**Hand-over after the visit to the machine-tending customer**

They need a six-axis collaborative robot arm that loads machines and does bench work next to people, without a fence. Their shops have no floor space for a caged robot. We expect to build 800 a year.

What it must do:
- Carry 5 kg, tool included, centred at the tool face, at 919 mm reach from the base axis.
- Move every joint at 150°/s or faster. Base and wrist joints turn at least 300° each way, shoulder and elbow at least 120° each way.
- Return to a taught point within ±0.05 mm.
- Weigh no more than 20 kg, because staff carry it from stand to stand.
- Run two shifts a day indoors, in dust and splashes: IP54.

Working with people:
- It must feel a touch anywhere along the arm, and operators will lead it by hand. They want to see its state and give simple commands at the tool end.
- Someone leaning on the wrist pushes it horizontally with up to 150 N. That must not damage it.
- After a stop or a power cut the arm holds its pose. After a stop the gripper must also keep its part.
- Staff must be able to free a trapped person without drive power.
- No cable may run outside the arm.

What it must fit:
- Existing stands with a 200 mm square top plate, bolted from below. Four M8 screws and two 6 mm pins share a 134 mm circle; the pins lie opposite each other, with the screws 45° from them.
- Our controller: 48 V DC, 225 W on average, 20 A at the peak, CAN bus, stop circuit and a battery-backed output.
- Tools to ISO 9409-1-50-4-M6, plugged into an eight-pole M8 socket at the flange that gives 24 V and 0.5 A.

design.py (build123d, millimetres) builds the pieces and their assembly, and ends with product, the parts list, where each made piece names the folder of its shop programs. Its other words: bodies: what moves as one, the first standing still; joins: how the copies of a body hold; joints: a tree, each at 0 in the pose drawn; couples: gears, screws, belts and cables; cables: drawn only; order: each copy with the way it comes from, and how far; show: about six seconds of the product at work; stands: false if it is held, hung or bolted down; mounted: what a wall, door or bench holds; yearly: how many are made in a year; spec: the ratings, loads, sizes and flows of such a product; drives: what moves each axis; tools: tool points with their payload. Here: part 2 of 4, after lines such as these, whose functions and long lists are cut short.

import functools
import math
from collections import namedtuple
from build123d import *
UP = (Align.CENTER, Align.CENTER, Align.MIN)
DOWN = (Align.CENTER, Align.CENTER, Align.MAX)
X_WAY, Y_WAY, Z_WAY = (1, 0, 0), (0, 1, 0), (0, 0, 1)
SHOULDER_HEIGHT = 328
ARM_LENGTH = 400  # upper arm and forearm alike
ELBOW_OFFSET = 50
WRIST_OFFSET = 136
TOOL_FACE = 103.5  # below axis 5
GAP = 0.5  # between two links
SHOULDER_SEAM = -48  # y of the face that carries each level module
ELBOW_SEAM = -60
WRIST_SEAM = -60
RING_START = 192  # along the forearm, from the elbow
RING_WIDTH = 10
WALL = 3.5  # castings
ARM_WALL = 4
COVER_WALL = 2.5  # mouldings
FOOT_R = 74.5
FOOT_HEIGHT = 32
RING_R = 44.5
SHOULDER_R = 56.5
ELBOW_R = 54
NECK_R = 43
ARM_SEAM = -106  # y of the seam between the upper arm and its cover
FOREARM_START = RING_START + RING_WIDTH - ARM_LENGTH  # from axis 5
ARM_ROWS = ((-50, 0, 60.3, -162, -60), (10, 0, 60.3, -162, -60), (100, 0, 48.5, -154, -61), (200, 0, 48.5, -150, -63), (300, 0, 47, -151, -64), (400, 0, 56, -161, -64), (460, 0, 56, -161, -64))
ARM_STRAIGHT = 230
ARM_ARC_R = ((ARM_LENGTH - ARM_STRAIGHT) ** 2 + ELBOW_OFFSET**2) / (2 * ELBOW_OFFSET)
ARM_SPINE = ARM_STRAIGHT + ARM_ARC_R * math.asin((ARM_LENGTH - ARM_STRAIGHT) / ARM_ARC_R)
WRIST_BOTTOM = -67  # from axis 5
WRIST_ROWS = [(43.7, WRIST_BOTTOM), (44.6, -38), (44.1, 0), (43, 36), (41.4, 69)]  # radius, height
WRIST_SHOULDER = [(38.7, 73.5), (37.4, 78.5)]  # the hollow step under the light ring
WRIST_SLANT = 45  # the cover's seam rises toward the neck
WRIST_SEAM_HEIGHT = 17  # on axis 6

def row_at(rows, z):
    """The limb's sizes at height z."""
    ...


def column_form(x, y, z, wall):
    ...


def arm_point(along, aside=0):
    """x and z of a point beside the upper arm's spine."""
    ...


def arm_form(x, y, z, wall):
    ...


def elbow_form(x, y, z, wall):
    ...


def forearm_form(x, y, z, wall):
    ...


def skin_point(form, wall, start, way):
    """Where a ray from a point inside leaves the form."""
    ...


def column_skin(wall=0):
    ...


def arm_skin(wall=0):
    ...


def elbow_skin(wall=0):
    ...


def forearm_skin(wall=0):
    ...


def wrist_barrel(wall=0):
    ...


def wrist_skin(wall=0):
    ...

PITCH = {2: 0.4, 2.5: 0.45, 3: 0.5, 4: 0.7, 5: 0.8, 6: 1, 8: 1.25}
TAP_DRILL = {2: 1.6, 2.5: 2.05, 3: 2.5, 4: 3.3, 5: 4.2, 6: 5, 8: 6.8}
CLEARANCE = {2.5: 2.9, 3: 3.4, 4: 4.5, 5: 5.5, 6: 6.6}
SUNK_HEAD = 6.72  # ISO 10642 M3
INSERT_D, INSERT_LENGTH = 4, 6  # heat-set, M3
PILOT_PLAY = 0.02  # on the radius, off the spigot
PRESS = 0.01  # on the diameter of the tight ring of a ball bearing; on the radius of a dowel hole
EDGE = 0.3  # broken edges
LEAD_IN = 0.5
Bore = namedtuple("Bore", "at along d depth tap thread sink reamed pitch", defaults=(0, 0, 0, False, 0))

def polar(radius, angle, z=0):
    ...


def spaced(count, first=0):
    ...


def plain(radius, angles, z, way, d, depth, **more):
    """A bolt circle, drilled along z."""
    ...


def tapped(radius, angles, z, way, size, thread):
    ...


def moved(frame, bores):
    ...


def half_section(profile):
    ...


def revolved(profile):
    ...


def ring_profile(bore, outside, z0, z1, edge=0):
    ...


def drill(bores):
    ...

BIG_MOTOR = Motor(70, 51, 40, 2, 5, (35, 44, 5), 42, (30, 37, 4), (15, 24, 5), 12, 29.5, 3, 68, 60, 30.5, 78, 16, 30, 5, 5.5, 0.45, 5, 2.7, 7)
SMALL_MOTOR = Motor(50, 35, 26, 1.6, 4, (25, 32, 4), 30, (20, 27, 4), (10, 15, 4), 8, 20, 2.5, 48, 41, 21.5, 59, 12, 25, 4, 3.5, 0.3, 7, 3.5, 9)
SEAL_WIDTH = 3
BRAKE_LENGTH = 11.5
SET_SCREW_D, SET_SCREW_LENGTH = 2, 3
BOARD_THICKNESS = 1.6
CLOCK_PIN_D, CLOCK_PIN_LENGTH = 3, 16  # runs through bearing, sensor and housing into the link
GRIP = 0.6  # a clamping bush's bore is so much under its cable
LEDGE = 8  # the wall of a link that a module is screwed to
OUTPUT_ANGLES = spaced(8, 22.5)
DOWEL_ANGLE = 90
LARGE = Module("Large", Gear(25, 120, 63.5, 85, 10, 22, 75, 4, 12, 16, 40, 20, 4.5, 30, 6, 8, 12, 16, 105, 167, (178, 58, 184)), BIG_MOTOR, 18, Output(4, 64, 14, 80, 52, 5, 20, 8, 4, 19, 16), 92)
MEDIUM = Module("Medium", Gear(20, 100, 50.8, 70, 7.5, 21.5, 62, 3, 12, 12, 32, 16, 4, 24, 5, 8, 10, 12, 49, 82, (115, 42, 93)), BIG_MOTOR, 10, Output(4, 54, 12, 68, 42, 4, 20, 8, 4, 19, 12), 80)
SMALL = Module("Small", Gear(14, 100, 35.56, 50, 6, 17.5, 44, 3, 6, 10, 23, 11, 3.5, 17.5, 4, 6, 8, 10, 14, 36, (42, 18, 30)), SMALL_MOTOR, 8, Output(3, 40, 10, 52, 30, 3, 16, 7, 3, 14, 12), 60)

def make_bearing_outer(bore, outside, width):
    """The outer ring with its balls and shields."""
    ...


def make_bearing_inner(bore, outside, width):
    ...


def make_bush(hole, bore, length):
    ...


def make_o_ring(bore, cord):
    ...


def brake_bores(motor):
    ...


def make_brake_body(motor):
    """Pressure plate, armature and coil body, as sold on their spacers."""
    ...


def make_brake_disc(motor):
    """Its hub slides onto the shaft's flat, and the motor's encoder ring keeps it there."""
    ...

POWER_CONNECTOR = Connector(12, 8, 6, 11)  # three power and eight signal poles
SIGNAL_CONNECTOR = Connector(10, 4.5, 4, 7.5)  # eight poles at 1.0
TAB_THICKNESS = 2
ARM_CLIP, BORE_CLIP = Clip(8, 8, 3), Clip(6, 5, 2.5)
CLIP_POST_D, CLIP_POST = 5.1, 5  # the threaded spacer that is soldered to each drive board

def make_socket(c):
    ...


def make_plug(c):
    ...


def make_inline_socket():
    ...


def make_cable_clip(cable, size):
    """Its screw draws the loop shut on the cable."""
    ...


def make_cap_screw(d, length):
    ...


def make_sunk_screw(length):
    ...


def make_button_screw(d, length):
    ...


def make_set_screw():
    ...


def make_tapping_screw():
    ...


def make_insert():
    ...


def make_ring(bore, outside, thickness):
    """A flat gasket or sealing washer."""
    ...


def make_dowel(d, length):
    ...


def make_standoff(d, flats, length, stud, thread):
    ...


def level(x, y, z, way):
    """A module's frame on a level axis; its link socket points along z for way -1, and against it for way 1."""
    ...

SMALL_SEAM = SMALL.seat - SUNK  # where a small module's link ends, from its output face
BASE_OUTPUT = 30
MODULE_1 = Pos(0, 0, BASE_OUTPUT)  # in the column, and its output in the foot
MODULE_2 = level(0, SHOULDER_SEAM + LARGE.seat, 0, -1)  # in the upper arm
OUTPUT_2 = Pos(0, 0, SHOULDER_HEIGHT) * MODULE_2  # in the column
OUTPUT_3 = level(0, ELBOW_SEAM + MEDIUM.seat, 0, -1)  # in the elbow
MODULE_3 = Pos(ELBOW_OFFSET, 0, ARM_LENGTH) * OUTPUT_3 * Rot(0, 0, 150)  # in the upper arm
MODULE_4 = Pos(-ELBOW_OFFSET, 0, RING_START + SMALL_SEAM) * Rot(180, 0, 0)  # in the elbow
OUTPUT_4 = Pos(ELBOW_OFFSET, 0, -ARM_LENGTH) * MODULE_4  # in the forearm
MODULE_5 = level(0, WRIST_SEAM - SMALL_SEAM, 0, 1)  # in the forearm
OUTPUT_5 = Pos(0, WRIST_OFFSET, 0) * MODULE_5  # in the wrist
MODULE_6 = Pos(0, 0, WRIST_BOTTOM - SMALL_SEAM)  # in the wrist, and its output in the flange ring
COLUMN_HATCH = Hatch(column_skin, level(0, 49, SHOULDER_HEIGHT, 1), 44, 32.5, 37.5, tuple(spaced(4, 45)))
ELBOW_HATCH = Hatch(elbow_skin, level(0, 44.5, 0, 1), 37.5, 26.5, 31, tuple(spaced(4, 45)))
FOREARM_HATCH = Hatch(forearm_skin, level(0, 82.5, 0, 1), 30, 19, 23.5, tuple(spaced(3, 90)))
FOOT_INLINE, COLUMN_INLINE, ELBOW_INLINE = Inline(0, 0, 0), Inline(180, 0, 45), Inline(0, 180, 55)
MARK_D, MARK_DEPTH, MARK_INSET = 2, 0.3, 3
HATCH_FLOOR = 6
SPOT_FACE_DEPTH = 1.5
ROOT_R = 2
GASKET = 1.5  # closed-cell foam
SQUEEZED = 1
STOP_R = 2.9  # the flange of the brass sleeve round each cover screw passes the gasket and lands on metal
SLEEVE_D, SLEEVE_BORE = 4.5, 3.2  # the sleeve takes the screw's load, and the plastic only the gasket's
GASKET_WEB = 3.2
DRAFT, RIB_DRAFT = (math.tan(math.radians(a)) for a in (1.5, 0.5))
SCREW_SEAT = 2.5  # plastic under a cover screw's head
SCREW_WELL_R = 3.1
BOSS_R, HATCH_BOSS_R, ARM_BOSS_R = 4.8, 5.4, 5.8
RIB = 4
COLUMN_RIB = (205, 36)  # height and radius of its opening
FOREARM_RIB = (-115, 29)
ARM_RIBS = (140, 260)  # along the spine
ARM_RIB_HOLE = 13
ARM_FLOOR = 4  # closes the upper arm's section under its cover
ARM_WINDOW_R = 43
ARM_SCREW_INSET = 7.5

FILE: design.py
ARM_SCREWS = [(0, ARM_SCREW_INSET - row_at(ARM_ROWS, -50)[1]), *(arm_point(s, ARM_SCREW_INSET - row_at(ARM_ROWS, s)[1]) for s in (75, 190, 305, ARM_SPINE))]
ARM_TIES, TIE_ASIDE = (95, 325), 28  # two screws from the back hold the cover's inner edge by standoffs
TIE_SEAT, TIE_WELL_D, TIE_POST_R, TIE_STOP_R, TIE_BOSS_R, TIE_LENGTH = 30, 6.5, 4.5, 3.2, 4, 30
ARM_CLIPS = (165, 235)  # along the spine
ARM_FUSE, FUSE_LENGTH = 200, 26  # the fuse holder between the clips
BAND_R = RING_R - 1.5  # the forearm under the blue ring
RING_SPLIT = 112.5
BAND_SUNK = 0.25  # its screws' heads lie this far under it
COUPLING_R = 39.5
COUPLING_ANGLES = spaced(8)
COUPLING_SCREW_Z = SMALL_SEAM - (RING_WIDTH + GAP) / 2
WRIST_CUT = Plane((0, 0, WRIST_SEAM_HEIGHT), x_dir=(1, 0, 0), z_dir=(0, -math.sin(math.radians(WRIST_SLANT)), math.cos(math.radians(WRIST_SLANT))))
CAP_FLOOR = WRIST_SHOULDER[-1][1]
# The wrist cover is screwed to a steel carrier, which stands on four posts round module 6
Posts = namedtuple("Posts", "r angles size flats length pad")
POSTS = (Posts(31, (60, 120), 4, 7, 25, 11), Posts(35, (218, 322), 3, 5.5, 80, 7))
CARRIER_Z, CARRIER_THICKNESS, CARRIER_R, CARRIER_OPENING_R = 61, 3.04, 28, 17
CARRIER_TOP = CARRIER_Z + CARRIER_THICKNESS
CARRIER_SCREW_R, CARRIER_SCREW_ANGLES = 23, spaced(3, 90)
TONGUE_ANGLES = (190, 245, 295, 350)  # ribs of the cover reach into the housing and line up its rim
TONGUE_R, TONGUE_WIDTH, TONGUE_THICKNESS, TONGUE_REACH, TONGUE_PLAY = 39.5, 7, 1.5, 6, 0.3
PLUNGE_D = 11.113  # one end mill sinks the seats of tongues and posts


def cable_hole_r(m):
    return m.motor.tube_bore / 2 + 5


def seat_profile(m, seam):
    """What a link leaves free for the module that it carries; seam is the link's face."""
    recess = [(m.flange_d / 2 + 0.5, seam - 1), (m.flange_d / 2 + 0.5, m.seat)] if seam < m.seat else [(m.pilot_d / 2 + LEAD_IN, seam - 1)]
    return [(0, seam - 1), *recess, (m.pilot_d / 2 + LEAD_IN, m.seat), (m.pilot_d / 2, m.seat + LEAD_IN), (m.pilot_d / 2, m.seat + LEDGE + 1), (0, m.seat + LEDGE + 1)]


def seat_bores(m):
    return tapped(m.bolt_r, m.link_angles, m.seat, 1, 3, LEDGE + 1) + plain(m.bolt_r, [m.pin_angle], m.seat, 1, CLOCK_PIN_D + 2 * PRESS, 5, reamed=True)


def socket_profile(m, face):
    """What a link leaves free for the output that it is screwed to, from its cable hole to its face: pilot, seal seat and room for the module's flange."""
    o, seal_end = m.output, m.output.plate + SEAL_WIDTH + 0.5
    room = [(m.gap_seal_d / 2, seal_end, EDGE), (m.flange_d / 2 + 0.5, seal_end), (m.flange_d / 2 + 0.5, face)] if face > seal_end else [(m.gap_seal_d / 2, face, EDGE)]
    return [(cable_hole_r(m), 0, LEAD_IN), (o.plate_d / 2, 0), (o.plate_d / 2, o.plate, LEAD_IN), (m.gap_seal_d / 2, o.plate), *room]


def socket_shape(m, face):
    *steps, (mouth_r, _, *edge) = socket_profile(m, face)
    mouth = [(mouth_r, face - EDGE), (mouth_r + EDGE, face), (mouth_r + EDGE, face + 1)] if edge else [(mouth_r, face + 1)]
    return revolved([(0, -m.output.wall - 3), (cable_hole_r(m), -m.output.wall - 3), *steps, *mouth, (0, face + 1)])


def socket_bores(m):
    o = m.output
    return [*plain(o.circle / 2, OUTPUT_ANGLES, 0, -1, CLEARANCE[o.screw], o.wall + 2), *plain(o.circle / 2, [DOWEL_ANGLE], 0, -1, o.dowel + 2 * PRESS, o.wall + 2, reamed=True)]


def inline_bores(m, inline):
    """It is tapped through the wall before that is spot-faced."""
    return plain(m.output.circle / 2, [inline.angle], 0, -1, TAP_DRILL[4], m.output.wall + 3, tap=4, thread=m.output.wall + SPOT_FACE_DEPTH + 2 * PITCH[4])


def spot_faces(m, inline=None):
    """The seats of the output's screws, and of an in-line socket's post."""
    return [polar(m.output.circle / 2, a, -m.output.wall) for a in OUTPUT_ANGLES + ([inline.angle] if inline else [])]


def spot_face_d(m):
    return 12 if m.output.screw > 4 else 10


def ledge_wall(m, seam, radius):
    return revolved([(0, seam - 2), (radius, seam - 2), (radius, m.seat + LEDGE), (0, m.seat + LEDGE)])


def output_wall(m, face, radius, land=7.5):
    """The dished wall behind a socket."""
    back, o = -m.output.wall - SPOT_FACE_DEPTH, m.output
    return revolved([(0, back), (o.circle / 2 + land, back), (m.gap_seal_d / 2 + 5, o.plate - 2), (radius, o.plate - 2), (radius, face + 2), (0, face + 2)])


def hatch_wall(hatch):
    return hatch.frame * revolved([(0, -HATCH_FLOOR), (hatch.r + WALL, -HATCH_FLOOR), (hatch.r + WALL, 30), (0, 30)])


def hatch_bores(hatch):
    return tapped(hatch.screw_r, hatch.angles, 0, -1, 3, HATCH_FLOOR + 1)


def cut_seat(frame, m, seam):
    add(frame * revolved(seat_profile(m, seam)), mode=Mode.SUBTRACT)
    drill(moved(frame, seat_bores(m)))


def cut_socket(frame, m, face, inline=None):
    add(frame * socket_shape(m, face), mode=Mode.SUBTRACT)
    drill(moved(frame, socket_bores(m) + (inline_bores(m, inline) if inline else [])))
    with Locations(*(frame * Pos(seat) for seat in spot_faces(m, inline))):
        Cylinder(spot_face_d(m) / 2, 3, align=DOWN, mode=Mode.SUBTRACT)


def cut_hatch(hatch):
    add(hatch.frame * revolved([(0, -HATCH_FLOOR - 1), (hatch.opening_r, -HATCH_FLOOR - 1), (hatch.opening_r, 0), (hatch.r, 0), (hatch.r, 30), (0, 30)]), mode=Mode.SUBTRACT)
    drill(moved(hatch.frame, hatch_bores(hatch)))


def zero_mark(form, on_axis, outward):
    """A dimple beside a seam; it faces its fellow on the next link when the joint stands at zero."""
    return Bore(skin_point(form, 0, Vector(on_axis), Vector(outward)), -Vector(outward), MARK_D, MARK_DEPTH)


def round_roots(room, *frames):
    """Fillets the edges where the walls that lie in these frames meet the skin."""
    for plane in map(Plane, frames):
        faces = [f for f in room.faces().filter_by(plane) if abs(plane.to_local_coords(f.center()).Z) < 0.01]
        fillet([e for f in faces for e in f.edges() if e.geom_type == GeomType.BSPLINE], ROOT_R)


def rib_faces(z):
    return Pos(0, 0, z - RIB / 2), Pos(0, 0, z + RIB / 2)


def ledge_back(frame, m):
    return frame * Pos(0, 0, m.seat + LEDGE)


def ring_rib(z, opening_r):
    return revolved([(opening_r, z - RIB / 2), (70, z - RIB / 2), (70, z + RIB / 2), (opening_r, z + RIB / 2)])


# ---------------------------------------------------------------- foot
FOOT_HOLLOW_R, FOOT_GASKET_R = 50.5, 54
FOOT_BOLT_R, FOOT_BOLT_ANGLES = 67, spaced(4, 45)
FOOT_PLATE_R, FOOT_PLATE_DEPTH, FOOT_PLATE_THICKNESS = 60, 4, 1.52
FOOT_PLATE_SCREW_R, FOOT_PLATE_ANGLES = 56.5, spaced(6)
INLET_HEIGHT, INLET_FACE, INLET_THREAD, INLET_FLANGE = 13.5, 72.5, 16, 22  # the supply socket at the back
INLET_BORE = Bore(Vector(0, INLET_FACE, INLET_HEIGHT), Vector(0, -1, 0), 14.5, 24, INLET_THREAD, 12, pitch=1.5)
# The brake release buttons of axes 1, 2 and 3 and of the wrist, sunk in beside the supply socket: x, and y of the well's floor
BUTTONS, BUTTON_HEIGHT = [(30, 63), (18, 67), (-18, 67), (-30, 63)], 19
BUTTON_THREAD, BUTTON_LENGTH, BUTTON_WELL_D, BUTTON_LEAD_HOLE = 8, 8, 11, 4
PLUNGER_D, BEZEL_HEIGHT = 6, 3.5
LABEL_ANGLES, LABEL_SPAN, LABEL_Z, LABEL_THICKNESS = (42, 138), 32, (6, 26), 0.2  # the warnings on either side of the buttons
COLUMN_SEAM = FOOT_HEIGHT + GAP - BASE_OUTPUT


def foot_profile():
    boss_top, roof = LARGE.output.plate + SEAL_WIDTH + 0.5, -LARGE.output.wall
    hub = [*socket_profile(LARGE, boss_top)[::-1], (cable_hole_r(LARGE), roof, LEAD_IN), (FOOT_HOLLOW_R, roof)]
    return [
        *((r, z + BASE_OUTPUT, *edge) for r, z, *edge in hub), (FOOT_HOLLOW_R, FOOT_PLATE_DEPTH + SQUEEZED, EDGE), (FOOT_GASKET_R, FOOT_PLATE_DEPTH + SQUEEZED),
        (FOOT_GASKET_R, FOOT_PLATE_DEPTH, EDGE), (FOOT_PLATE_R + 0.2, FOOT_PLATE_DEPTH), (FOOT_PLATE_R + 0.2, 0, EDGE),
        (FOOT_R, 0, EDGE), (FOOT_R, FOOT_HEIGHT, EDGE), (LARGE.gap_seal_d / 2 + 4, FOOT_HEIGHT), (LARGE.gap_seal_d / 2 + 4, boss_top + BASE_OUTPUT, EDGE),
    ]


def foot_bores():
    return [
        *moved(MODULE_1, socket_bores(LARGE) + inline_bores(LARGE, FOOT_INLINE)),
        *tapped(FOOT_BOLT_R, FOOT_BOLT_ANGLES, 0, 1, 8, 18),
        *plain(FOOT_BOLT_R, spaced(2), 0, 1, 6, 12, reamed=True),
        *tapped(FOOT_PLATE_SCREW_R, FOOT_PLATE_ANGLES, FOOT_PLATE_DEPTH, 1, 3, 8),
    ]


def button_bores():
    seats = [Bore(Vector(x, y, BUTTON_HEIGHT), Vector(0, -1, 0), BUTTON_THREAD - 1, BUTTON_LENGTH + 3, BUTTON_THREAD, BUTTON_LENGTH + 1, pitch=1) for x, y in BUTTONS]
    return seats + [Bore(b.at, b.along, BUTTON_LEAD_HOLE, 26) for b in seats]


def foot_marks():
    return [Bore(Vector(-FOOT_R, 0, FOOT_HEIGHT - MARK_INSET), Vector(X_WAY), MARK_D, MARK_DEPTH)]


def make_foot():
    with BuildPart() as foot:
        revolve(half_section(foot_profile()), Axis.Z)
        drill(foot_bores())
        with Locations(Plane((0, INLET_FACE, INLET_HEIGHT), z_dir=(0, 1, 0))):
            Cylinder(INLET_FLANGE / 2, 5, align=UP, mode=Mode.SUBTRACT)
        with Locations(*(Plane((x, y, BUTTON_HEIGHT), z_dir=Y_WAY) for x, y in BUTTONS)):
            Cylinder(BUTTON_WELL_D / 2, 10, align=UP, mode=Mode.SUBTRACT)
        for bore in [INLET_BORE, *button_bores(), *foot_marks()]:
            drill([bore])
    return foot.part


def make_button_body():
    """Its bezel seals on z = 0, and takes a pin key."""
    r, bezel_r, guide_r = BUTTON_THREAD / 2, BUTTON_WELL_D / 2 - 0.5, PLUNGER_D / 2 + 0.1
    with BuildPart() as body:
        revolve(half_section([(0, -BUTTON_LENGTH), (r, -BUTTON_LENGTH, LEAD_IN), (r, 0), (bezel_r, 0), (bezel_r, BEZEL_HEIGHT, EDGE), (guide_r, BEZEL_HEIGHT), (guide_r, 0), (0, 0)]), Axis.Z)
        with Locations((0, 0, BEZEL_HEIGHT)):
            with PolarLocations(r, 2):
                Hole(0.5, 1.5)
    return body.part


def make_button_plunger():
    with BuildPart() as plunger:
        revolve(half_section([(0, 0), (1, 0), (1, 1.5), (PLUNGER_D / 2, 1.5), (PLUNGER_D / 2, BEZEL_HEIGHT + 1, EDGE), (0, BEZEL_HEIGHT + 1)]), Axis.Z)
    return plunger.part


def make_warning_label():
    """It is bent round the foot, with its middle on x; its print isn't drawn."""
    with BuildPart() as label:
        revolve(Rot(0, 0, -LABEL_SPAN / 2) * half_section(ring_profile(2 * FOOT_R, 2 * (FOOT_R + LABEL_THICKNESS), *LABEL_Z)), Axis.Z, LABEL_SPAN)
    return label.part


def make_bottom_plate():
    with BuildPart() as plate:
        with BuildSketch():
            Circle(FOOT_PLATE_R)
            with PolarLocations(FOOT_PLATE_SCREW_R, len(FOOT_PLATE_ANGLES), FOOT_PLATE_ANGLES[0]):
                Circle(CLEARANCE[3] / 2, mode=Mode.SUBTRACT)
        extrude(amount=FOOT_PLATE_THICKNESS)
    return plate.part


def make_bottom_gasket():
    return make_ring(2 * FOOT_HOLLOW_R + 0.4, 2 * FOOT_GASKET_R - 0.4, GASKET)


def make_panel_socket(thread, reach, flats, length):
    """A sealed round socket; its flange bears on z = 0."""
    with BuildPart() as socket:
        with BuildSketch():
            RegularPolygon(flats / 2, 6, major_radius=False)
        extrude(amount=3)
        revolve(half_section([(0, -reach), (thread / 2, -reach, LEAD_IN), (thread / 2, length, LEAD_IN), (thread / 2 - 1, length), (thread / 2 - 1, length - 2), (0, length - 2)]), Axis.Z)
        with Locations((0, 0, length - 2)):
            with PolarLocations(thread / 4, 7):
                Cylinder(thread / 20, 2, align=DOWN, mode=Mode.SUBTRACT)
    return socket.part


# ---------------------------------------------------------------- cast links
@functools.cache
def column_room():
    with BuildPart() as room:
        add(column_skin(WALL))
        add([MODULE_1 * ledge_wall(LARGE, COLUMN_SEAM, FOOT_R + 5), OUTPUT_2 * output_wall(LARGE, LARGE.seat - GAP, SHOULDER_R - 0.5), hatch_wall(COLUMN_HATCH), ring_rib(*COLUMN_RIB)], mode=Mode.SUBTRACT)
        round_roots(room, ledge_back(MODULE_1, LARGE), *rib_faces(COLUMN_RIB[0]))
    return room.part


COLUMN_SKIRT = [(0, FOOT_HEIGHT), (67.5, FOOT_HEIGHT), (LARGE.flange_d / 2, FOOT_HEIGHT + 14.5), (0, FOOT_HEIGHT + 14.5)]  # the hollow under the flare


def column_marks():
    """That of axis 1 stands square to the flare"""
    on_flare = zero_mark(column_form, (MARK_INSET + 0.5 - FOOT_R, 0, FOOT_HEIGHT + GAP + 1), (-0.6, 0, 0.8))
    return [on_flare, zero_mark(column_form, (0, SHOULDER_SEAM + GAP + MARK_INSET, SHOULDER_HEIGHT), X_WAY)]


def make_column():
    with BuildPart() as column:
        add(column_skin())
        add(column_room(), mode=Mode.SUBTRACT)
        revolve(half_section(COLUMN_SKIRT), Axis.Z, mode=Mode.SUBTRACT)
        cut_seat(MODULE_1, LARGE, COLUMN_SEAM)
        cut_socket(OUTPUT_2, LARGE, LARGE.seat - GAP, COLUMN_INLINE)
        cut_hatch(COLUMN_HATCH)
        drill(column_marks())
    return column.part


def on_arm_seam(x, z):
    """A frame on the face under the upper arm's cover, with its z outward."""
    return level(x, ARM_SEAM, z, -1)


def arm_clip_spots():
    """The screws of both clips, and last that of the fuse holder."""
    return [arm_point(s, ARM_CLIP.reach) for s in (*ARM_CLIPS, ARM_FUSE)]


def arm_ties():
    return [on_arm_seam(*arm_point(s, TIE_ASIDE)) for s in ARM_TIES]


def arm_bores():
    threaded = [b for spot in ARM_SCREWS + arm_clip_spots() for b in moved(on_arm_seam(*spot), tapped(0, [0], 0, -1, 3, 8))]
    return threaded + [b for tie in arm_ties() for b in moved(tie, plain(0, [0], 0, -1, CLEARANCE[3], TIE_SEAT + 1))]


@functools.cache
def arm_room():
    with BuildPart() as room:
        add(arm_skin(ARM_WALL))
        split(bisect_by=Plane((0, ARM_SEAM + ARM_FLOOR, 0), z_dir=(0, 1, 0)))
        add([MODULE_2 * ledge_wall(LARGE, LARGE.seat, SHOULDER_R), MODULE_3 * ledge_wall(MEDIUM, MEDIUM.seat, ELBOW_R - 0.5)], mode=Mode.SUBTRACT)
        add([Pos(arm_point(s)[0], ARM_SEAM + 21, 0) * ring_rib(s, ARM_RIB_HOLE) for s in ARM_RIBS], mode=Mode.SUBTRACT)
        round_roots(room, ledge_back(MODULE_2, LARGE), *(face for s in ARM_RIBS for face in rib_faces(s)))
        with Locations(*(on_arm_seam(*spot) for spot in ARM_SCREWS + arm_clip_spots())):
            Cone(BOSS_R - 0.3, BOSS_R + 0.3, 13, align=DOWN, mode=Mode.SUBTRACT)
        with Locations(*arm_ties()):
            Cylinder(TIE_POST_R, 50, align=DOWN, mode=Mode.SUBTRACT)
    return room.part


def arm_marks():
    return [zero_mark(arm_form, spot, X_WAY) for spot in ((0, SHOULDER_SEAM - MARK_INSET, 0), (ELBOW_OFFSET, ELBOW_SEAM - MARK_INSET, ARM_LENGTH))]


def make_upper_arm():
    with BuildPart() as arm:
        add(arm_skin())
        split(bisect_by=Plane((0, ARM_SEAM, 0), z_dir=(0, 1, 0)))
        add(arm_room(), mode=Mode.SUBTRACT)
        with Locations(on_arm_seam(0, 0), on_arm_seam(ELBOW_OFFSET, ARM_LENGTH)):
            Cylinder(ARM_WINDOW_R, 2 * ARM_FLOOR + 2, mode=Mode.SUBTRACT)
        cut_seat(MODULE_2, LARGE, LARGE.seat)
        cut_seat(MODULE_3, MEDIUM, MEDIUM.seat)
        drill(arm_bores() + arm_marks())
        with Locations(*(tie * Pos(0, 0, -TIE_SEAT) for tie in arm_ties())):
            Cylinder(TIE_WELL_D / 2, 20, align=DOWN, mode=Mode.SUBTRACT)
    return arm.part


@functools.cache
def elbow_room():
    with BuildPart() as room:
        add(elbow_skin(WALL))
        add([MODULE_4 * ledge_wall(SMALL, SMALL_SEAM, 60), OUTPUT_3 * output_wall(MEDIUM, MEDIUM.seat - GAP, ELBOW_R - 1.5, 5.5), hatch_wall(ELBOW_HATCH)], mode=Mode.SUBTRACT)
        round_roots(room, ledge_back(MODULE_4, SMALL))
    return room.part


def elbow_marks():
    return [zero_mark(elbow_form, (0, ELBOW_SEAM + GAP + MARK_INSET, 0), X_WAY), zero_mark(elbow_form, (-ELBOW_OFFSET, 0, RING_START - MARK_INSET), (0, -1, 0))]


def make_elbow():
    with BuildPart() as elbow:
        add(elbow_skin())
        add(elbow_room(), mode=Mode.SUBTRACT)
        cut_seat(MODULE_4, SMALL, SMALL_SEAM)
        cut_socket(OUTPUT_3, MEDIUM, MEDIUM.seat - GAP, ELBOW_INLINE)
        cut_hatch(ELBOW_HATCH)
        drill(elbow_marks())
    return elbow.part


def band_bores(radius, **hole):
    """The radial screws under the blue ring, in the frame of output 4."""
    return [Bore(polar(radius, a, COUPLING_SCREW_Z), polar(-1, a), **hole) for a in COUPLING_ANGLES]


def forearm_band_bores():
    return moved(OUTPUT_4, band_bores(BAND_R, d=CLEARANCE[3], depth=4.5, sink=SUNK_HEAD + 2 * BAND_SUNK))


COUPLING_FACE, COUPLING_BACK = SMALL_SEAM - GAP, -SMALL.output.wall
COUPLING_STOP_R = COUPLING_R - 3
COUPLING_SEAT = [(0, COUPLING_FACE + 1), (COUPLING_R + EDGE, COUPLING_FACE + 1), (COUPLING_R + EDGE, COUPLING_FACE), (COUPLING_R, COUPLING_FACE - EDGE), (COUPLING_R, COUPLING_BACK), (COUPLING_STOP_R, COUPLING_BACK), (COUPLING_STOP_R, COUPLING_BACK - 5), (0, COUPLING_BACK - 5)]


@functools.cache
def forearm_room():
    with BuildPart() as room:
        add(forearm_skin(WALL))
        stop = OUTPUT_4 * revolved([(0, COUPLING_FACE), (60, COUPLING_FACE), (60, COUPLING_BACK - 4), (0, COUPLING_BACK - 4)])
        add([stop, MODULE_5 * ledge_wall(SMALL, SMALL_SEAM, NECK_R - 1.5), hatch_wall(FOREARM_HATCH), ring_rib(*FOREARM_RIB)], mode=Mode.SUBTRACT)
        round_roots(room, OUTPUT_4 * Pos(0, 0, COUPLING_BACK - 4), *rib_faces(FOREARM_RIB[0]))
    return room.part


def forearm_marks():
    return [zero_mark(forearm_form, (0, WRIST_SEAM + MARK_INSET, 0), X_WAY), zero_mark(forearm_form, (0, 0, FOREARM_START + MARK_INSET), (0, -1, 0))]


def make_forearm():
    with BuildPart() as forearm:
        add(forearm_skin())
        with Locations((0, 0, FOREARM_START)):
            Cylinder(BAND_R, RING_WIDTH - GAP, align=DOWN)
        add(forearm_room(), mode=Mode.SUBTRACT)
        add(OUTPUT_4 * revolved(COUPLING_SEAT), mode=Mode.SUBTRACT)
        drill(forearm_band_bores())
        cut_seat(MODULE_5, SMALL, SMALL_SEAM)
        cut_hatch(FOREARM_HATCH)
        drill(forearm_marks())
    return forearm.part


def coupling_profile():
    return [*socket_profile(SMALL, COUPLING_FACE)[::-1], (cable_hole_r(SMALL), COUPLING_BACK, LEAD_IN), (COUPLING_R - PILOT_PLAY, COUPLING_BACK, 1), (COUPLING_R - PILOT_PLAY, COUPLING_FACE, EDGE)]


def coupling_bores():
    return socket_bores(SMALL) + band_bores(COUPLING_R, d=TAP_DRILL[3], depth=7.5, tap=3, thread=6)


def make_forearm_coupling():
    with BuildPart() as coupling:
        revolve(half_section(coupling_profile()), Axis.Z)
        drill(coupling_bores())
    return coupling.part


def make_blue_ring():
    """A split band that clips over the forearm's screws; the split lies at the back."""
    grip, land, height = 0.2, 2.5, RING_WIDTH - GAP
    with BuildPart() as ring:
        revolve(half_section([(BAND_R - grip, 0), (RING_R, 0), (RING_R - 0.1, height), (BAND_R + 0.1, height), (BAND_R - grip + 0.03, land)]), Axis.Z)
        with BuildSketch(Plane(polar(RING_R, RING_SPLIT, height / 2), x_dir=polar(1, RING_SPLIT + 90), z_dir=polar(1, RING_SPLIT))):
            Trapezoid(2, RING_WIDTH, 91.5)
        extrude(amount=5, both=True, mode=Mode.SUBTRACT)
    return ring.part


def post_bores():
    return [b for p in POSTS for b in tapped(p.r, p.angles, CARRIER_Z - p.length, -1, p.size, 2 * p.size + 2)]


def tongue_tips():
    """A frame at the outer corner of each tongue's tip, with its x outward."""
    spots = [(polar(TONGUE_R, a), a) for a in TONGUE_ANGLES]
    return [Pos(p.X, p.Y, WRIST_SEAM_HEIGHT + p.Y * math.tan(math.radians(WRIST_SLANT)) - TONGUE_REACH) * Rot(0, 0, a) for p, a in spots]


def tongue_seats():
    return [(tip * Pos(-PLUNGE_D / 2, 0, -1)).position for tip in tongue_tips()]


@functools.cache
def wrist_room():
    with BuildPart() as room:
        add(wrist_skin(WALL))
        add([MODULE_6 * ledge_wall(SMALL, SMALL_SEAM, 60), OUTPUT_5 * output_wall(SMALL, SMALL_SEAM - GAP, NECK_R + 5)], mode=Mode.SUBTRACT)
        for p in POSTS:  # the pads under the posts
            with BuildSketch(Plane.XY.offset(CARRIER_Z - p.length + SPOT_FACE_DEPTH)):
                for angle in p.angles:
                    SlotCenterPoint(polar(p.r + 8, angle), polar(p.r, angle), p.pad)
            extrude(amount=-2 * p.size - 2, mode=Mode.SUBTRACT)
        with Locations(*(tip * Pos(3.8, 0, -3) for tip in tongue_tips())):  # the pads that the tongues' seats are cut in
            Cylinder(5, TONGUE_REACH + 5, align=UP, mode=Mode.SUBTRACT)
    return room.part


def wrist_marks():
    """Those of axes 5 and 6"""
    spots = (-NECK_R, WRIST_OFFSET + WRIST_SEAM - GAP - MARK_INSET, 0), (-WRIST_ROWS[0][0], 0, WRIST_BOTTOM + MARK_INSET)
    return [Bore(Vector(at), Vector(X_WAY), MARK_D, MARK_DEPTH) for at in spots]


def make_wrist_housing():
    with BuildPart() as wrist:
        add(wrist_skin())
        add(wrist_room(), mode=Mode.SUBTRACT)
        split(bisect_by=WRIST_CUT.offset(-SQUEEZED), keep=Keep.BOTTOM)
        cut_seat(MODULE_6, SMALL, SMALL_SEAM)
        cut_socket(OUTPUT_5, SMALL, SMALL_SEAM - GAP)
        with Locations(*tongue_seats(), *(b.at for b in post_bores())):
            Cylinder(PLUNGE_D / 2, 3 * TONGUE_REACH, align=UP, mode=Mode.SUBTRACT)
        drill(post_bores() + wrist_marks())
    return wrist.part


# ---------------------------------------------------------------- covers and gaskets
def drafted(radius, z0, z1, way=1):
    """A pin that widens upward by the mould's draft, or narrows for way -1."""
    return revolved([(0, z0), (radius, z0), (radius + way * DRAFT * (z1 - z0), z1), (0, z1)])


@functools.cache
def screw_well():
    seat, r = SQUEEZED + SCREW_SEAT, SLEEVE_D / 2
    return revolved([(0, -1), (r, -1), (r, seat), (SCREW_WELL_R, seat), (SCREW_WELL_R + 50 * DRAFT, seat + 50), (0, seat + 50)])


def make_sleeve():
    r, top = SLEEVE_D / 2, SQUEEZED + SCREW_SEAT
    with BuildPart() as sleeve:
        revolve(half_section([(SLEEVE_BORE / 2, 0), (STOP_R, 0), (STOP_R, SQUEEZED), (r, SQUEEZED), (r, top, 0.1), (SLEEVE_BORE / 2, top)]), Axis.Z)
    return sleeve.part


def make_hatch_cover(hatch):
    spots = [Pos(polar(hatch.screw_r, a)) for a in hatch.angles]
    with BuildPart() as hollow:
        add(hatch.frame.inverse() * hatch.skin(COVER_WALL))
        add(drafted(hatch.r - 2.3, -1, 40, -1), mode=Mode.INTERSECT)
        add([spot * drafted(HATCH_BOSS_R, -2, 40) for spot in spots], mode=Mode.SUBTRACT)
    with BuildPart() as cover:
        add(hatch.frame.inverse() * hatch.skin())
        add(drafted(hatch.r - 0.2, SQUEEZED, 40, -1), mode=Mode.INTERSECT)
        add(hollow.part, mode=Mode.SUBTRACT)
        add([spot * screw_well() for spot in spots], mode=Mode.SUBTRACT)
    return cover.part


def make_hatch_gasket(hatch):
    with BuildPart() as gasket:
        with BuildSketch():
            Circle(hatch.r - 0.4)
            Circle(hatch.screw_r - STOP_R - GASKET_WEB, mode=Mode.SUBTRACT)
            with PolarLocations(hatch.screw_r, len(hatch.angles), hatch.angles[0]):
                Circle(STOP_R + 0.1, mode=Mode.SUBTRACT)
        extrude(amount=GASKET)
    return gasket.part


def make_arm_cover():
    spots = [on_arm_seam(*spot) for spot in ARM_SCREWS]
    with BuildPart() as bosses:
        add([spot * drafted(ARM_BOSS_R, SQUEEZED, 55) for spot in spots])
        add([tie * drafted(TIE_BOSS_R, TIE_LENGTH, 55) for tie in arm_ties()])
        add(arm_skin(COVER_WALL / 2), mode=Mode.INTERSECT)
    with BuildPart() as cover:
        add(arm_skin())
        split(bisect_by=Plane((0, ARM_SEAM - SQUEEZED, 0), z_dir=(0, -1, 0)))
        add(arm_skin(COVER_WALL), mode=Mode.SUBTRACT)
        add(bosses.part)
        add([spot * screw_well() for spot in spots], mode=Mode.SUBTRACT)
        with Locations(*(tie * Pos(0, 0, TIE_LENGTH) for tie in arm_ties())):
            Cylinder(INSERT_D / 2, INSERT_LENGTH + 1.5, align=UP, mode=Mode.SUBTRACT)
    return cover.part


def arm_rim(inset):
    """The upper arm's outline on its seam, as x and z."""
    half = lambda s: row_at(ARM_ROWS, s)[1] - inset
    side = [ARM_SPINE * k / 24 for k in range(25)]
    end_turn = (ARM_SPINE - ARM_STRAIGHT) / ARM_ARC_R
    turns = [math.pi * k / 12 for k in range(1, 12)]
    elbow = [(ELBOW_OFFSET + (r := half(ARM_SPINE + 50 * math.sin(t))) * math.cos(t - end_turn), ARM_LENGTH + r * math.sin(t - end_turn)) for t in turns]
    shoulder = [(-(r := half(-55 * math.sin(t))) * math.cos(t), -r * math.sin(t)) for t in turns]
    return [*(arm_point(s, half(s)) for s in side), *elbow, *(arm_point(s, -half(s)) for s in side[::-1]), *shoulder]


def make_arm_gasket():
    ties = [arm_point(s, TIE_ASIDE) for s in ARM_TIES]
    with BuildSketch() as opening:
        with BuildLine():
            Spline(*arm_rim(4.3), periodic=True)
        make_face()
        with Locations(*ARM_SCREWS):
            Circle(STOP_R + GASKET_WEB, mode=Mode.SUBTRACT)
        for s, tie in zip(ARM_TIES, ties):
            SlotCenterPoint(arm_point(s, TIE_ASIDE + 15), tie, 2 * (TIE_STOP_R + GASKET_WEB), mode=Mode.SUBTRACT)
        on_rim, on_lugs = ({v for e in opening.edges().filter_by(GeomType.BSPLINE, reverse) for v in e.vertices()} for reverse in (False, True))
        fillet(on_rim & on_lugs, 1.5)
    with BuildPart() as gasket:
        with BuildSketch(Plane.XZ.offset(-ARM_SEAM)):
            with BuildLine():
                Spline(*arm_rim(0.3), periodic=True)
            make_face()
            add(opening.sketch, mode=Mode.SUBTRACT)
            for spots, r in ((ARM_SCREWS, STOP_R), (ties, TIE_STOP_R)):
                with Locations(*spots):
                    Circle(r + 0.1, mode=Mode.SUBTRACT)
        extrude(amount=GASKET)
    return gasket.part


def make_fuse_holder():
    """It lies in the run of the trunk cable, on a tab like a clip's; its cap comes off the fuse."""
    with BuildPart() as holder:
        Box(ARM_CLIP.width + 1, ARM_CLIP.width, TAB_THICKNESS, align=UP)
        Hole(CLEARANCE[3] / 2)
        with Locations((ARM_CLIP.reach, 0, 0)):
            Box(9, FUSE_LENGTH, 8, align=UP)
            Box(7, 15, 20, align=UP)
        chamfer(holder.edges().group_by(Axis.Z)[-1], 1)
    return holder.part

# ---------------------------------------------------------------- wrist cover and cap
LIGHT_HEIGHT = 4
LIGHT_R = (34.7, 37.3, 36.8)  # inside, foot and top
LIGHT_GAP = 44  # degrees of white beside each key
SKIRT_R = 35.9
LID_THICKNESS = 2
KEY_R, KEY_D, KEY_ANGLES = 27, 9, spaced(3, -30)
KEY_FLOOR = 1.9  # clears the switch
LID_SCREW_R, LID_SCREW_ANGLES, LID_WELL_R = 24, spaced(3, 30), 2.3
LID_WASHER, LID_WASHER_SQUEEZED = 0.6, 0.5  # rubber
CAP_GROOVE_R = (33.2, 36.6)  # for the gasket under the light ring
CAP_BOARD_R = 34.4
CAP_OPENING_R = 10


def tongue(outer):
    """A drafted blade that rises from a tongue's tip."""
    height = 120
    with BuildPart() as blade:
        for z in (0, height):
            with BuildSketch(Plane.XY.offset(z)):
                with Locations(((outer - TONGUE_WIDTH) / 2, 0)):
                    Rectangle(outer + TONGUE_WIDTH + 2 * z * RIB_DRAFT, TONGUE_THICKNESS + 2 * z * RIB_DRAFT)
        loft()
    return blade.part


def carrier_blank():
    with BuildPart() as plate:
        with BuildSketch():
            Circle(CARRIER_R)
            for p in POSTS:
                for angle in p.angles:
                    SlotCenterPoint(polar(CARRIER_R - 1, angle), polar(p.r, angle), p.pad)
                with Locations(*(polar(p.r, angle) for angle in p.angles)):
                    Circle(CLEARANCE[p.size] / 2, mode=Mode.SUBTRACT)
            Circle(CARRIER_OPENING_R, mode=Mode.SUBTRACT)
        extrude(amount=CARRIER_THICKNESS)
    return plate.part


def carrier_bores():
    return tapped(CARRIER_SCREW_R, CARRIER_SCREW_ANGLES, CARRIER_THICKNESS, -1, 3, CARRIER_THICKNESS + 1)


def make_cover_carrier():
    with BuildPart() as carrier:
        add(carrier_blank())
        drill(carrier_bores())
    return carrier.part


def wrist_cover_wells():
    return [Pos(polar(CARRIER_SCREW_R, a, CARRIER_TOP)) * screw_well() for a in CARRIER_SCREW_ANGLES]


def make_wrist_cover():
    with BuildPart() as ribs:
        add([tip * tongue(5) for tip in tongue_tips()])
        split(bisect_by=WRIST_CUT)
        add([tip * tongue(-TONGUE_PLAY) for tip in tongue_tips()])
        add(wrist_barrel(COVER_WALL / 2), mode=Mode.INTERSECT)
    with BuildPart() as cover:
        add(wrist_barrel())
        add(wrist_barrel(COVER_WALL), mode=Mode.SUBTRACT)
        split(bisect_by=WRIST_CUT)
        add(ribs.part)
        with Locations((0, 0, CAP_FLOOR)):
            with PolarLocations(LID_SCREW_R, len(LID_SCREW_ANGLES), LID_SCREW_ANGLES[0]):
                Cone(2.4, 2.65, 9, align=DOWN)
                Cone(0.8, 0.9, 7.5, align=DOWN, mode=Mode.SUBTRACT)
            Hole(CAP_OPENING_R, COVER_WALL + 0.5)
        add([Pos(polar(CARRIER_SCREW_R, a)) * drafted(BOSS_R, CARRIER_TOP + SQUEEZED, CAP_FLOOR - 1) for a in CARRIER_SCREW_ANGLES])
        add(wrist_cover_wells(), mode=Mode.SUBTRACT)
        revolve(half_section(ring_profile(*(2 * r for r in CAP_GROOVE_R), CAP_FLOOR - SQUEEZED, CAP_FLOOR + 1)), Axis.Z, mode=Mode.SUBTRACT)
    return cover.part


def make_cap_gasket():
    return make_ring(2 * CAP_GROOVE_R[0] + 0.2, 2 * CAP_GROOVE_R[1] - 0.2, GASKET)


def make_wrist_gasket():
    with BuildPart() as gasket:
        with BuildSketch():
            for inset, mode in ((0.6, Mode.ADD), (3.7, Mode.SUBTRACT)):
                add(WRIST_CUT.location.inverse() * (wrist_barrel(inset) & Face.make_rect(200, 200, WRIST_CUT.offset(-SQUEEZED / 2))).moved(Pos(WRIST_CUT.z_dir * SQUEEZED / 2)), mode=mode)
        extrude(amount=GASKET, dir=(0, 0, 1))
    return gasket.part


def key_sectors(profile, angle):
    with BuildPart() as sectors:
        for middle in KEY_ANGLES:
            revolve(Rot(0, 0, middle - angle / 2) * half_section(profile), Axis.Z, angle)
    return sectors.part


def make_light_ring():
    inside, foot, top = LIGHT_R
    with BuildPart() as ring:
        revolve(half_section([(inside, 0), (foot, 0), (top, LIGHT_HEIGHT), (inside + 0.1, LIGHT_HEIGHT)]), Axis.Z)
        add(key_sectors([(SKIRT_R - 0.1, -1), (40, -1), (40, LIGHT_HEIGHT + 1), (SKIRT_R - 0.25, LIGHT_HEIGHT + 1)], LIGHT_GAP), mode=Mode.SUBTRACT)
    return ring.part


def make_cap_lid():
    """Its z counts from the wrist cover's top."""
    _, foot, top = LIGHT_R
    crown = LIGHT_HEIGHT + LID_THICKNESS
    with BuildPart() as lid:
        revolve(half_section([(0, LIGHT_HEIGHT), (top, LIGHT_HEIGHT), (top - 0.2, crown), (0, crown)]), Axis.Z)
        fillet(lid.edges().group_by(Axis.Z)[-1], 1.4)
        add(key_sectors([(SKIRT_R + 0.1, 0), (foot, 0), (top, LIGHT_HEIGHT), (SKIRT_R - 0.05, LIGHT_HEIGHT)], LIGHT_GAP - 0.6))
        with Locations((0, 0, BOARD_THICKNESS)):
            with PolarLocations(LID_SCREW_R, len(LID_SCREW_ANGLES), LID_SCREW_ANGLES[0]):
                Cone(3.7, 3.8, LIGHT_HEIGHT - BOARD_THICKNESS, align=UP)
        with Locations((0, 0, crown)):
            with PolarLocations(LID_SCREW_R, len(LID_SCREW_ANGLES), LID_SCREW_ANGLES[0]):
                CounterBoreHole(1.25, LID_WELL_R, LID_THICKNESS + LID_WASHER_SQUEEZED)
            with PolarLocations(KEY_R, len(KEY_ANGLES), KEY_ANGLES[0]):
                Hole(KEY_D / 2 + 0.2, LID_THICKNESS)
    return lid.part


def make_key():
    """Its soft skirt stands round a switch, squeezed between the cap board and the lid."""
    room, r = LIGHT_HEIGHT - BOARD_THICKNESS, KEY_D / 2
    with BuildPart() as key:
        revolve(half_section([(r + 0.3, 0), (r + 1.3, 0), (r + 1.2, room + 0.3), (r, room + 0.3), (r - 0.1, room + LID_THICKNESS + 0.8, LEAD_IN), (0, room + LID_THICKNESS + 0.8), (0, KEY_FLOOR), (r + 0.2, KEY_FLOOR, EDGE)]), Axis.Z)
    return key.part


def make_cap_board():
    with BuildPart() as board:
        with BuildSketch():
            Circle(CAP_BOARD_R)
            with PolarLocations(LID_SCREW_R, len(LID_SCREW_ANGLES), LID_SCREW_ANGLES[0]):
                Circle(2.7 / 2, mode=Mode.SUBTRACT)
        extrude(amount=BOARD_THICKNESS)
    return board.part


# ---------------------------------------------------------------- tool flange; z counts from output 6
FLANGE_R = 43.5
TOOL_Z = -TOOL_FACE - WRIST_BOTTOM + SMALL_SEAM
TOOL_BOSS_R, TOOL_BOSS_HEIGHT = 31.5, 7  # ISO 9409-1-50-4-M6
TOOL_BOLT_R, TOOL_RECESS_R, TOOL_RECESS_DEPTH = 25, 15.75, 6
TOOL_PLATE = 6
TOOL_SEAM = TOOL_Z + TOOL_BOSS_HEIGHT + TOOL_PLATE
TOOL_ROOM_R = 34
TOOL_SCREW_R, TOOL_SCREW_ANGLES, TOOL_DOWEL_ANGLE = 38.5, spaced(6), 210
TOOL_BOARD_R, TOOL_POST_R, TOOL_POST_ANGLES, TOOL_POST = 31, 25, spaced(2), 5
TOOL_BOARD_FACE = COUPLING_BACK - TOOL_POST
TOOL_LEAD_Y = 20  # the socket for the M8 lead
TOOL_LEAD_R, TOOL_LEAD_BEND = 32.5, 4.5  # that lead lies once round the board, so that it is pinned and plugged in the open
TOOL_BUS_X, TOOL_BUS_Y = 3.5, -24  # the socket for the cable of joint 6
TOOL_CABLE = 2.5
TOOL_CABLE_Z = TOOL_BOARD_FACE + SIGNAL_CONNECTOR.depth / 2
# That cable lies on the board in a loop between the output's screws, by which the board hangs out to be plugged
TOOL_LOOP = [((-7.5, 0), (-1, 0)), ((-12, 0), (-1, 0)), ((-20, -8), (0, -1)), ((TOOL_BUS_X - SIGNAL_CONNECTOR.mated, TOOL_BUS_Y), (1, 0))]
TOOL_SOCKET_Z, TOOL_SOCKET_FACE, TOOL_SOCKET_FLANGE = -10, 42.5, 12  # at the back
TOOL_SOCKET_BORE = Bore(Vector(0, TOOL_SOCKET_FACE, TOOL_SOCKET_Z), Vector(0, -1, 0), 7, 13, 8, 11, pitch=1)


def flange_ring_profile():
    return [
        *socket_profile(SMALL, COUPLING_FACE)[::-1], (cable_hole_r(SMALL), COUPLING_BACK, LEAD_IN), (TOOL_ROOM_R, COUPLING_BACK),
        (TOOL_ROOM_R, TOOL_SEAM, LEAD_IN), (FLANGE_R, TOOL_SEAM, EDGE), (FLANGE_R, COUPLING_FACE, EDGE),
    ]


def flange_ring_bores():
    return [
        *socket_bores(SMALL),
        *tapped(TOOL_SCREW_R, TOOL_SCREW_ANGLES, TOOL_SEAM, 1, 3, 8),
        *plain(TOOL_SCREW_R, [TOOL_DOWEL_ANGLE], TOOL_SEAM, 1, 3 - 2 * PRESS, 6, reamed=True),
        *tapped(TOOL_POST_R, TOOL_POST_ANGLES, COUPLING_BACK, 1, 2.5, 6),
    ]


def flange_ring_marks():
    return [Bore(Vector(-FLANGE_R, 0, COUPLING_FACE - MARK_INSET), Vector(X_WAY), MARK_D, MARK_DEPTH)]


def make_flange_ring():
    with BuildPart() as ring:
        revolve(half_section(flange_ring_profile()), Axis.Z)
        drill(flange_ring_bores())
        with Locations(Plane(TOOL_SOCKET_BORE.at, z_dir=(0, 1, 0))):
            Cylinder(TOOL_SOCKET_FLANGE / 2, 5, align=UP, mode=Mode.SUBTRACT)
        drill([TOOL_SOCKET_BORE, *flange_ring_marks()])
    return ring.part


def tool_flange_profile():
    plate, spigot_r, back = TOOL_Z + TOOL_BOSS_HEIGHT, TOOL_ROOM_R - PILOT_PLAY, TOOL_SEAM + 1.5
    return [
        (0, TOOL_Z + TOOL_RECESS_DEPTH), (TOOL_RECESS_R, TOOL_Z + TOOL_RECESS_DEPTH), (TOOL_RECESS_R, TOOL_Z, LEAD_IN), (TOOL_BOSS_R, TOOL_Z, LEAD_IN), (TOOL_BOSS_R, plate),
        (FLANGE_R, plate, LEAD_IN), (FLANGE_R, TOOL_SEAM, EDGE), (spigot_r, TOOL_SEAM), (spigot_r, back, LEAD_IN), (0, back),
    ]


def tool_flange_bores():
    return [
        *tapped(TOOL_BOLT_R, spaced(4, 45), TOOL_Z, 1, 6, 8),
        *plain(TOOL_BOLT_R, [90], TOOL_Z, 1, 6, 8, reamed=True),
        *plain(TOOL_SCREW_R, TOOL_SCREW_ANGLES, TOOL_Z + TOOL_BOSS_HEIGHT, 1, CLEARANCE[3], TOOL_PLATE + 1, sink=SUNK_HEAD + 0.2),
        *plain(TOOL_SCREW_R, [TOOL_DOWEL_ANGLE], TOOL_SEAM, -1, 3 + 2 * PRESS, 4, reamed=True),
    ]


def make_tool_flange():
    with BuildPart() as flange:
        revolve(half_section(tool_flange_profile()), Axis.Z)
        drill(tool_flange_bores())
    return flange.part


def make_tool_board():
    with BuildPart() as board:
        with BuildSketch():
            Circle(TOOL_BOARD_R)
            with PolarLocations(TOOL_POST_R, len(TOOL_POST_ANGLES)):
                Circle(2.7 / 2, mode=Mode.SUBTRACT)
        extrude(amount=BOARD_THICKNESS)
    return board.part


# ---------------------------------------------------------------- the parts list
PIECES, MAKERS, PLACES = {}, {}, {}
LINKS = ["base", "column", "upper arm", "elbow", "forearm", "wrist", "flange"]
BODIES = {name: [] for name in LINKS}
JOINS, JOINTS, COUPLES, DRIVES, CABLES = [], [], [], [], []
WHITE_PAINT, WHITE_PLASTIC, PALE_BLUE = "#f6f6f5 paint", "#f6f6f5 plastic", "#a8d6f5 plastic"


def made(name, material, finish, *maker, **more):
    PIECES[name], MAKERS[name] = {"folder": name.lower().replace(" ", "_"), "material": material, "finish": finish, **more}, maker


def bought(name, sold_as, *maker, **more):
    PIECES[name], MAKERS[name] = {"bought": sold_as, **more}, maker
    return name


def unit(material, finish, grams, **more):
    return {"material": material, "finish": finish, "grams": grams, **more}


def threads(bores):
    return [{"male": False, "d": b.tap, "pitch": PITCH[b.tap], "from": tuple(b.at), "to": tuple(b.at + b.along * b.thread)} for b in bores if b.tap]


def stud(d, pitch, length):
    return {"male": True, "d": d, "pitch": pitch, "from": (0, 0, 0), "to": (0, 0, -length)}


def cap_screw(d, length):
    return bought(f"Cap screw M{d}x{length}", f"ISO4762 M{d}x{length}", make_cap_screw, d, length, finish="blackened steel")


def sunk_screw(length):
    return bought(f"Countersunk screw M3x{length}", f"ISO10642 M3x{length}", make_sunk_screw, length)


def button_screw(d, length):
    return bought(f"Button screw M{d}x{length}", f"ISO7380 M{d}x{length}", make_button_screw, d, length)


def dowel(d, length):
    return bought(f"Dowel {d}x{length}", f"ISO2338 {d}x{length}", make_dowel, d, length)


def o_ring(bore, cord):
    return bought(f"O-ring {bore:g}x{cord:g}", f"ORING {bore:g}x{cord:g}", make_o_ring, bore, cord, material="rubber NBR")


def bush(hole, cable, length):
    sold_as = f"slit silicone strain relief bush for a {hole:g} mm hole, {length:g} long, clamps a {cable:g} mm cable"
    return bought(f"Clamping bush {hole:g}x{cable:g}x{length:g}", sold_as, make_bush, hole, cable - GRIP, length, **unit("silicone", "black rubber", round(0.001 * hole**2 * length, 2)))


def bore_clip(cable):
    return bought(f"Bore cable clip {cable:g}", f"nylon P-clip for a {cable:g} mm cable, {BORE_CLIP.width} wide, M{BORE_CLIP.screw}", make_cable_clip, cable, BORE_CLIP, **unit("PA6", "black plastic", 0.2))


def standoff(d, flats, length, thread, reach=5, metal="brass"):
    female = {"male": False, "d": d, "pitch": PITCH[d], "from": (0, 0, length), "to": (0, 0, length - thread)}
    sold_as = f"male-female hexagon standoff M{d} x {length} + {reach}, {flats} across flats, {metal}"
    return bought(f"Standoff M{d}x{length}", sold_as, make_standoff, d, flats, length, reach, thread, **unit(metal, metal, round(0.006 * flats**2 * length, 1), threads=[stud(d, PITCH[d], reach), female]))


def ball_bearing(size):
    name, sold_as, grams = "Bearing {}x{}x{}".format(*size), "sealed thin section ball bearing {} x {} x {}, C3".format(*size), (size[1] ** 2 - size[0] ** 2) * size[2] * 0.0045
    return [bought(f"{name} {ring} ring", sold_as, make, *size, **unit("bearing steel", "ground steel", round(grams * share, 1))) for ring, make, share in (("outer", make_bearing_outer, 0.65), ("inner", make_bearing_inner, 0.35))]


for name, maker in (("Column", make_column), ("Upper arm", make_upper_arm), ("Elbow", make_elbow), ("Forearm", make_forearm), ("Wrist housing", make_wrist_housing)):
    made(name, "aluminium A356", WHITE_PAINT, maker)
for name, hatch in (("Column", COLUMN_HATCH), ("Elbow", ELBOW_HATCH), ("Forearm", FOREARM_HATCH)):
    made(f"{name} cover", "PC-ABS", WHITE_PLASTIC, make_hatch_cover, hatch)
    made(f"{name} gasket", "foam", "light grey rubber", make_hatch_gasket, hatch)
made("Foot", "aluminium 6061-T6", WHITE_PAINT, make_foot)
made("Bottom plate", "aluminium 5052-H32", "aluminium", make_bottom_plate)
made("Bottom gasket", "foam", "light grey rubber", make_bottom_gasket)
made("Arm cover", "PC-ABS", WHITE_PLASTIC, make_arm_cover)
made("Arm gasket", "foam", "light grey rubber", make_arm_gasket)
made("Forearm coupling", "aluminium 6061-T6", "aluminium", make_forearm_coupling)
made("Blue ring", "PC", PALE_BLUE, make_blue_ring, flexible=True)
made("Wrist cover", "PC-ABS", WHITE_PLASTIC, make_wrist_cover)
made("Wrist gasket", "foam", "light grey rubber", make_wrist_gasket)
made("Cover carrier", "steel DC01", "zinc steel", make_cover_carrier)
made("Cap gasket", "foam", "light grey rubber", make_cap_gasket)
made("Light ring", "PC", PALE_BLUE, make_light_ring)
made("Cap lid", "PC-ABS", WHITE_PLASTIC, make_cap_lid)
made("Key", "silicone", "light grey rubber", make_key)
made("Cap board", "FR4", "green", make_cap_board)
made("Flange ring", "aluminium 6061-T6", "aluminium", make_flange_ring)
made("Tool flange", "aluminium 6061-T6", "aluminium", make_tool_flange)
made("Tool board", "FR4", "green", make_tool_board)
bought("Supply socket", "circular connector M16, 2 power pins, earth on the shell and 5 signal pins, panel, front mount, with flying leads, 60 V, 20 A, IP67", make_panel_socket, INLET_THREAD, 10, 18, 11, **unit("brass", "nickel", 30, threads=[stud(INLET_THREAD, 1.5, 10)]))
bought("Tool socket", "circular connector M8 A, 8 pins, panel, front mount, 30 V, 1.5 A", make_panel_socket, 8, 7, 10, 7, **unit("brass", "nickel", 6, threads=[stud(8, 1, 7)]))
bought("Cable clip", "nylon P-clip for a 5 mm cable", make_cable_clip, BIG_MOTOR.cable, ARM_CLIP, **unit("PA6", "black plastic", 0.5))
bought("Clip post", f"solder-on threaded steel spacer M{BORE_CLIP.screw} x {CLIP_POST}, tinned", make_ring, BORE_CLIP.screw, CLIP_POST_D, CLIP_POST, **unit("mild steel S235", "tin", 0.6, threads=threads(tapped(0, [0], CLIP_POST, -1, BORE_CLIP.screw, CLIP_POST))))
bought("Sleeve", f"knurled brass compression limiter with a flange, for M3, {SLEEVE_D} x {SQUEEZED + SCREW_SEAT}", make_sleeve, **unit("brass", "brass", 0.3))
BUTTON = f"sealed push button M{BUTTON_THREAD}, momentary, normally open, with flying leads, 60 V, 0.5 A, IP67"
bought("Release button body", BUTTON, make_button_body, **unit("brass", "nickel", 3, threads=[stud(BUTTON_THREAD, 1, BUTTON_LENGTH)]))
bought("Release button plunger", BUTTON, make_button_plunger, **unit("PA6", "black plastic", 0.1))
bought("Warning label", "self-adhesive laminated polyester label 42 x 20, yellow, printed in black: HOLD THE ARM BEFORE YOU PRESS - IT DROPS", make_warning_label, **unit("polyester", "#e8c93a plastic", 0.2, flexible=True))
bought("Fuse holder", "in-line holder with a mounting tab and a mini blade fuse, 10 A, 58 V", make_fuse_holder, **unit("PA6", "black plastic", 5))
bought("Insert", f"INSERT M3x{INSERT_LENGTH}", make_insert)
bought("Lid screw", "TAPPING 2.2x9.5", make_tapping_screw)
bought("Lid washer", f"rubber sealing washer 2.2 x 4.2 x {LID_WASHER}", make_ring, 2.2, 4.2, LID_WASHER, **unit("rubber EPDM", "light grey rubber", 0.01))
bought("Set screw", f"ISO4026 M{SET_SCREW_D}x{SET_SCREW_LENGTH}", make_set_screw, finish="blackened steel")
POWER_POLES = "3 poles of 20 A, 40 A peak, and 8 signal poles of 2 A"
bought("In-line socket", f"keyed cable socket with a mounting tab, 60 V, {POWER_POLES}", make_inline_socket, **unit("PA6", "#e8c93a plastic", 3))
for name, c, rating in (("Power", POWER_CONNECTOR, POWER_POLES), ("Signal", SIGNAL_CONNECTOR, "8 poles of 1 A")):
    bought(f"{name} socket", f"keyed board socket, 60 V, {rating}", make_socket, c, **unit("PA6", "#e8c93a plastic" if name == "Power" else "ivory plastic", round(c.depth * c.width / 60, 1)))
    bought(f"{name} plug", f"keyed cable plug with latch and cable clamp, 60 V, {rating}", make_plug, c, **unit("PA6", "black plastic", round(c.depth * c.width / 50, 1)))

for m, torque, brake_grams in ((LARGE, 1.6, (175, 16)), (MEDIUM, 0.8, (175, 16)), (SMALL, 0.3, (78, 8))):
    brake = f"flat spring-applied brake {torque} N m, 48 V, 5 W, bore {m.motor.tail_bearing[0]}, {m.motor.brake_d} x {BRAKE_LENGTH}"
    bought(f"{m.name} brake body", brake, make_brake_body, m.motor, **unit("mild steel S235", "zinc steel", brake_grams[0], threads=threads(brake_bores(m.motor))))
    bought(f"{m.name} brake disc", brake, make_brake_disc, m.motor, **unit("steel hub, disc with linings", "black linings", brake_grams[1]))
# The large and the medium module share all else that lies behind the motor.
REAR_NAMES = {BIG_MOTOR: "Large", SMALL_MOTOR: "Small"}
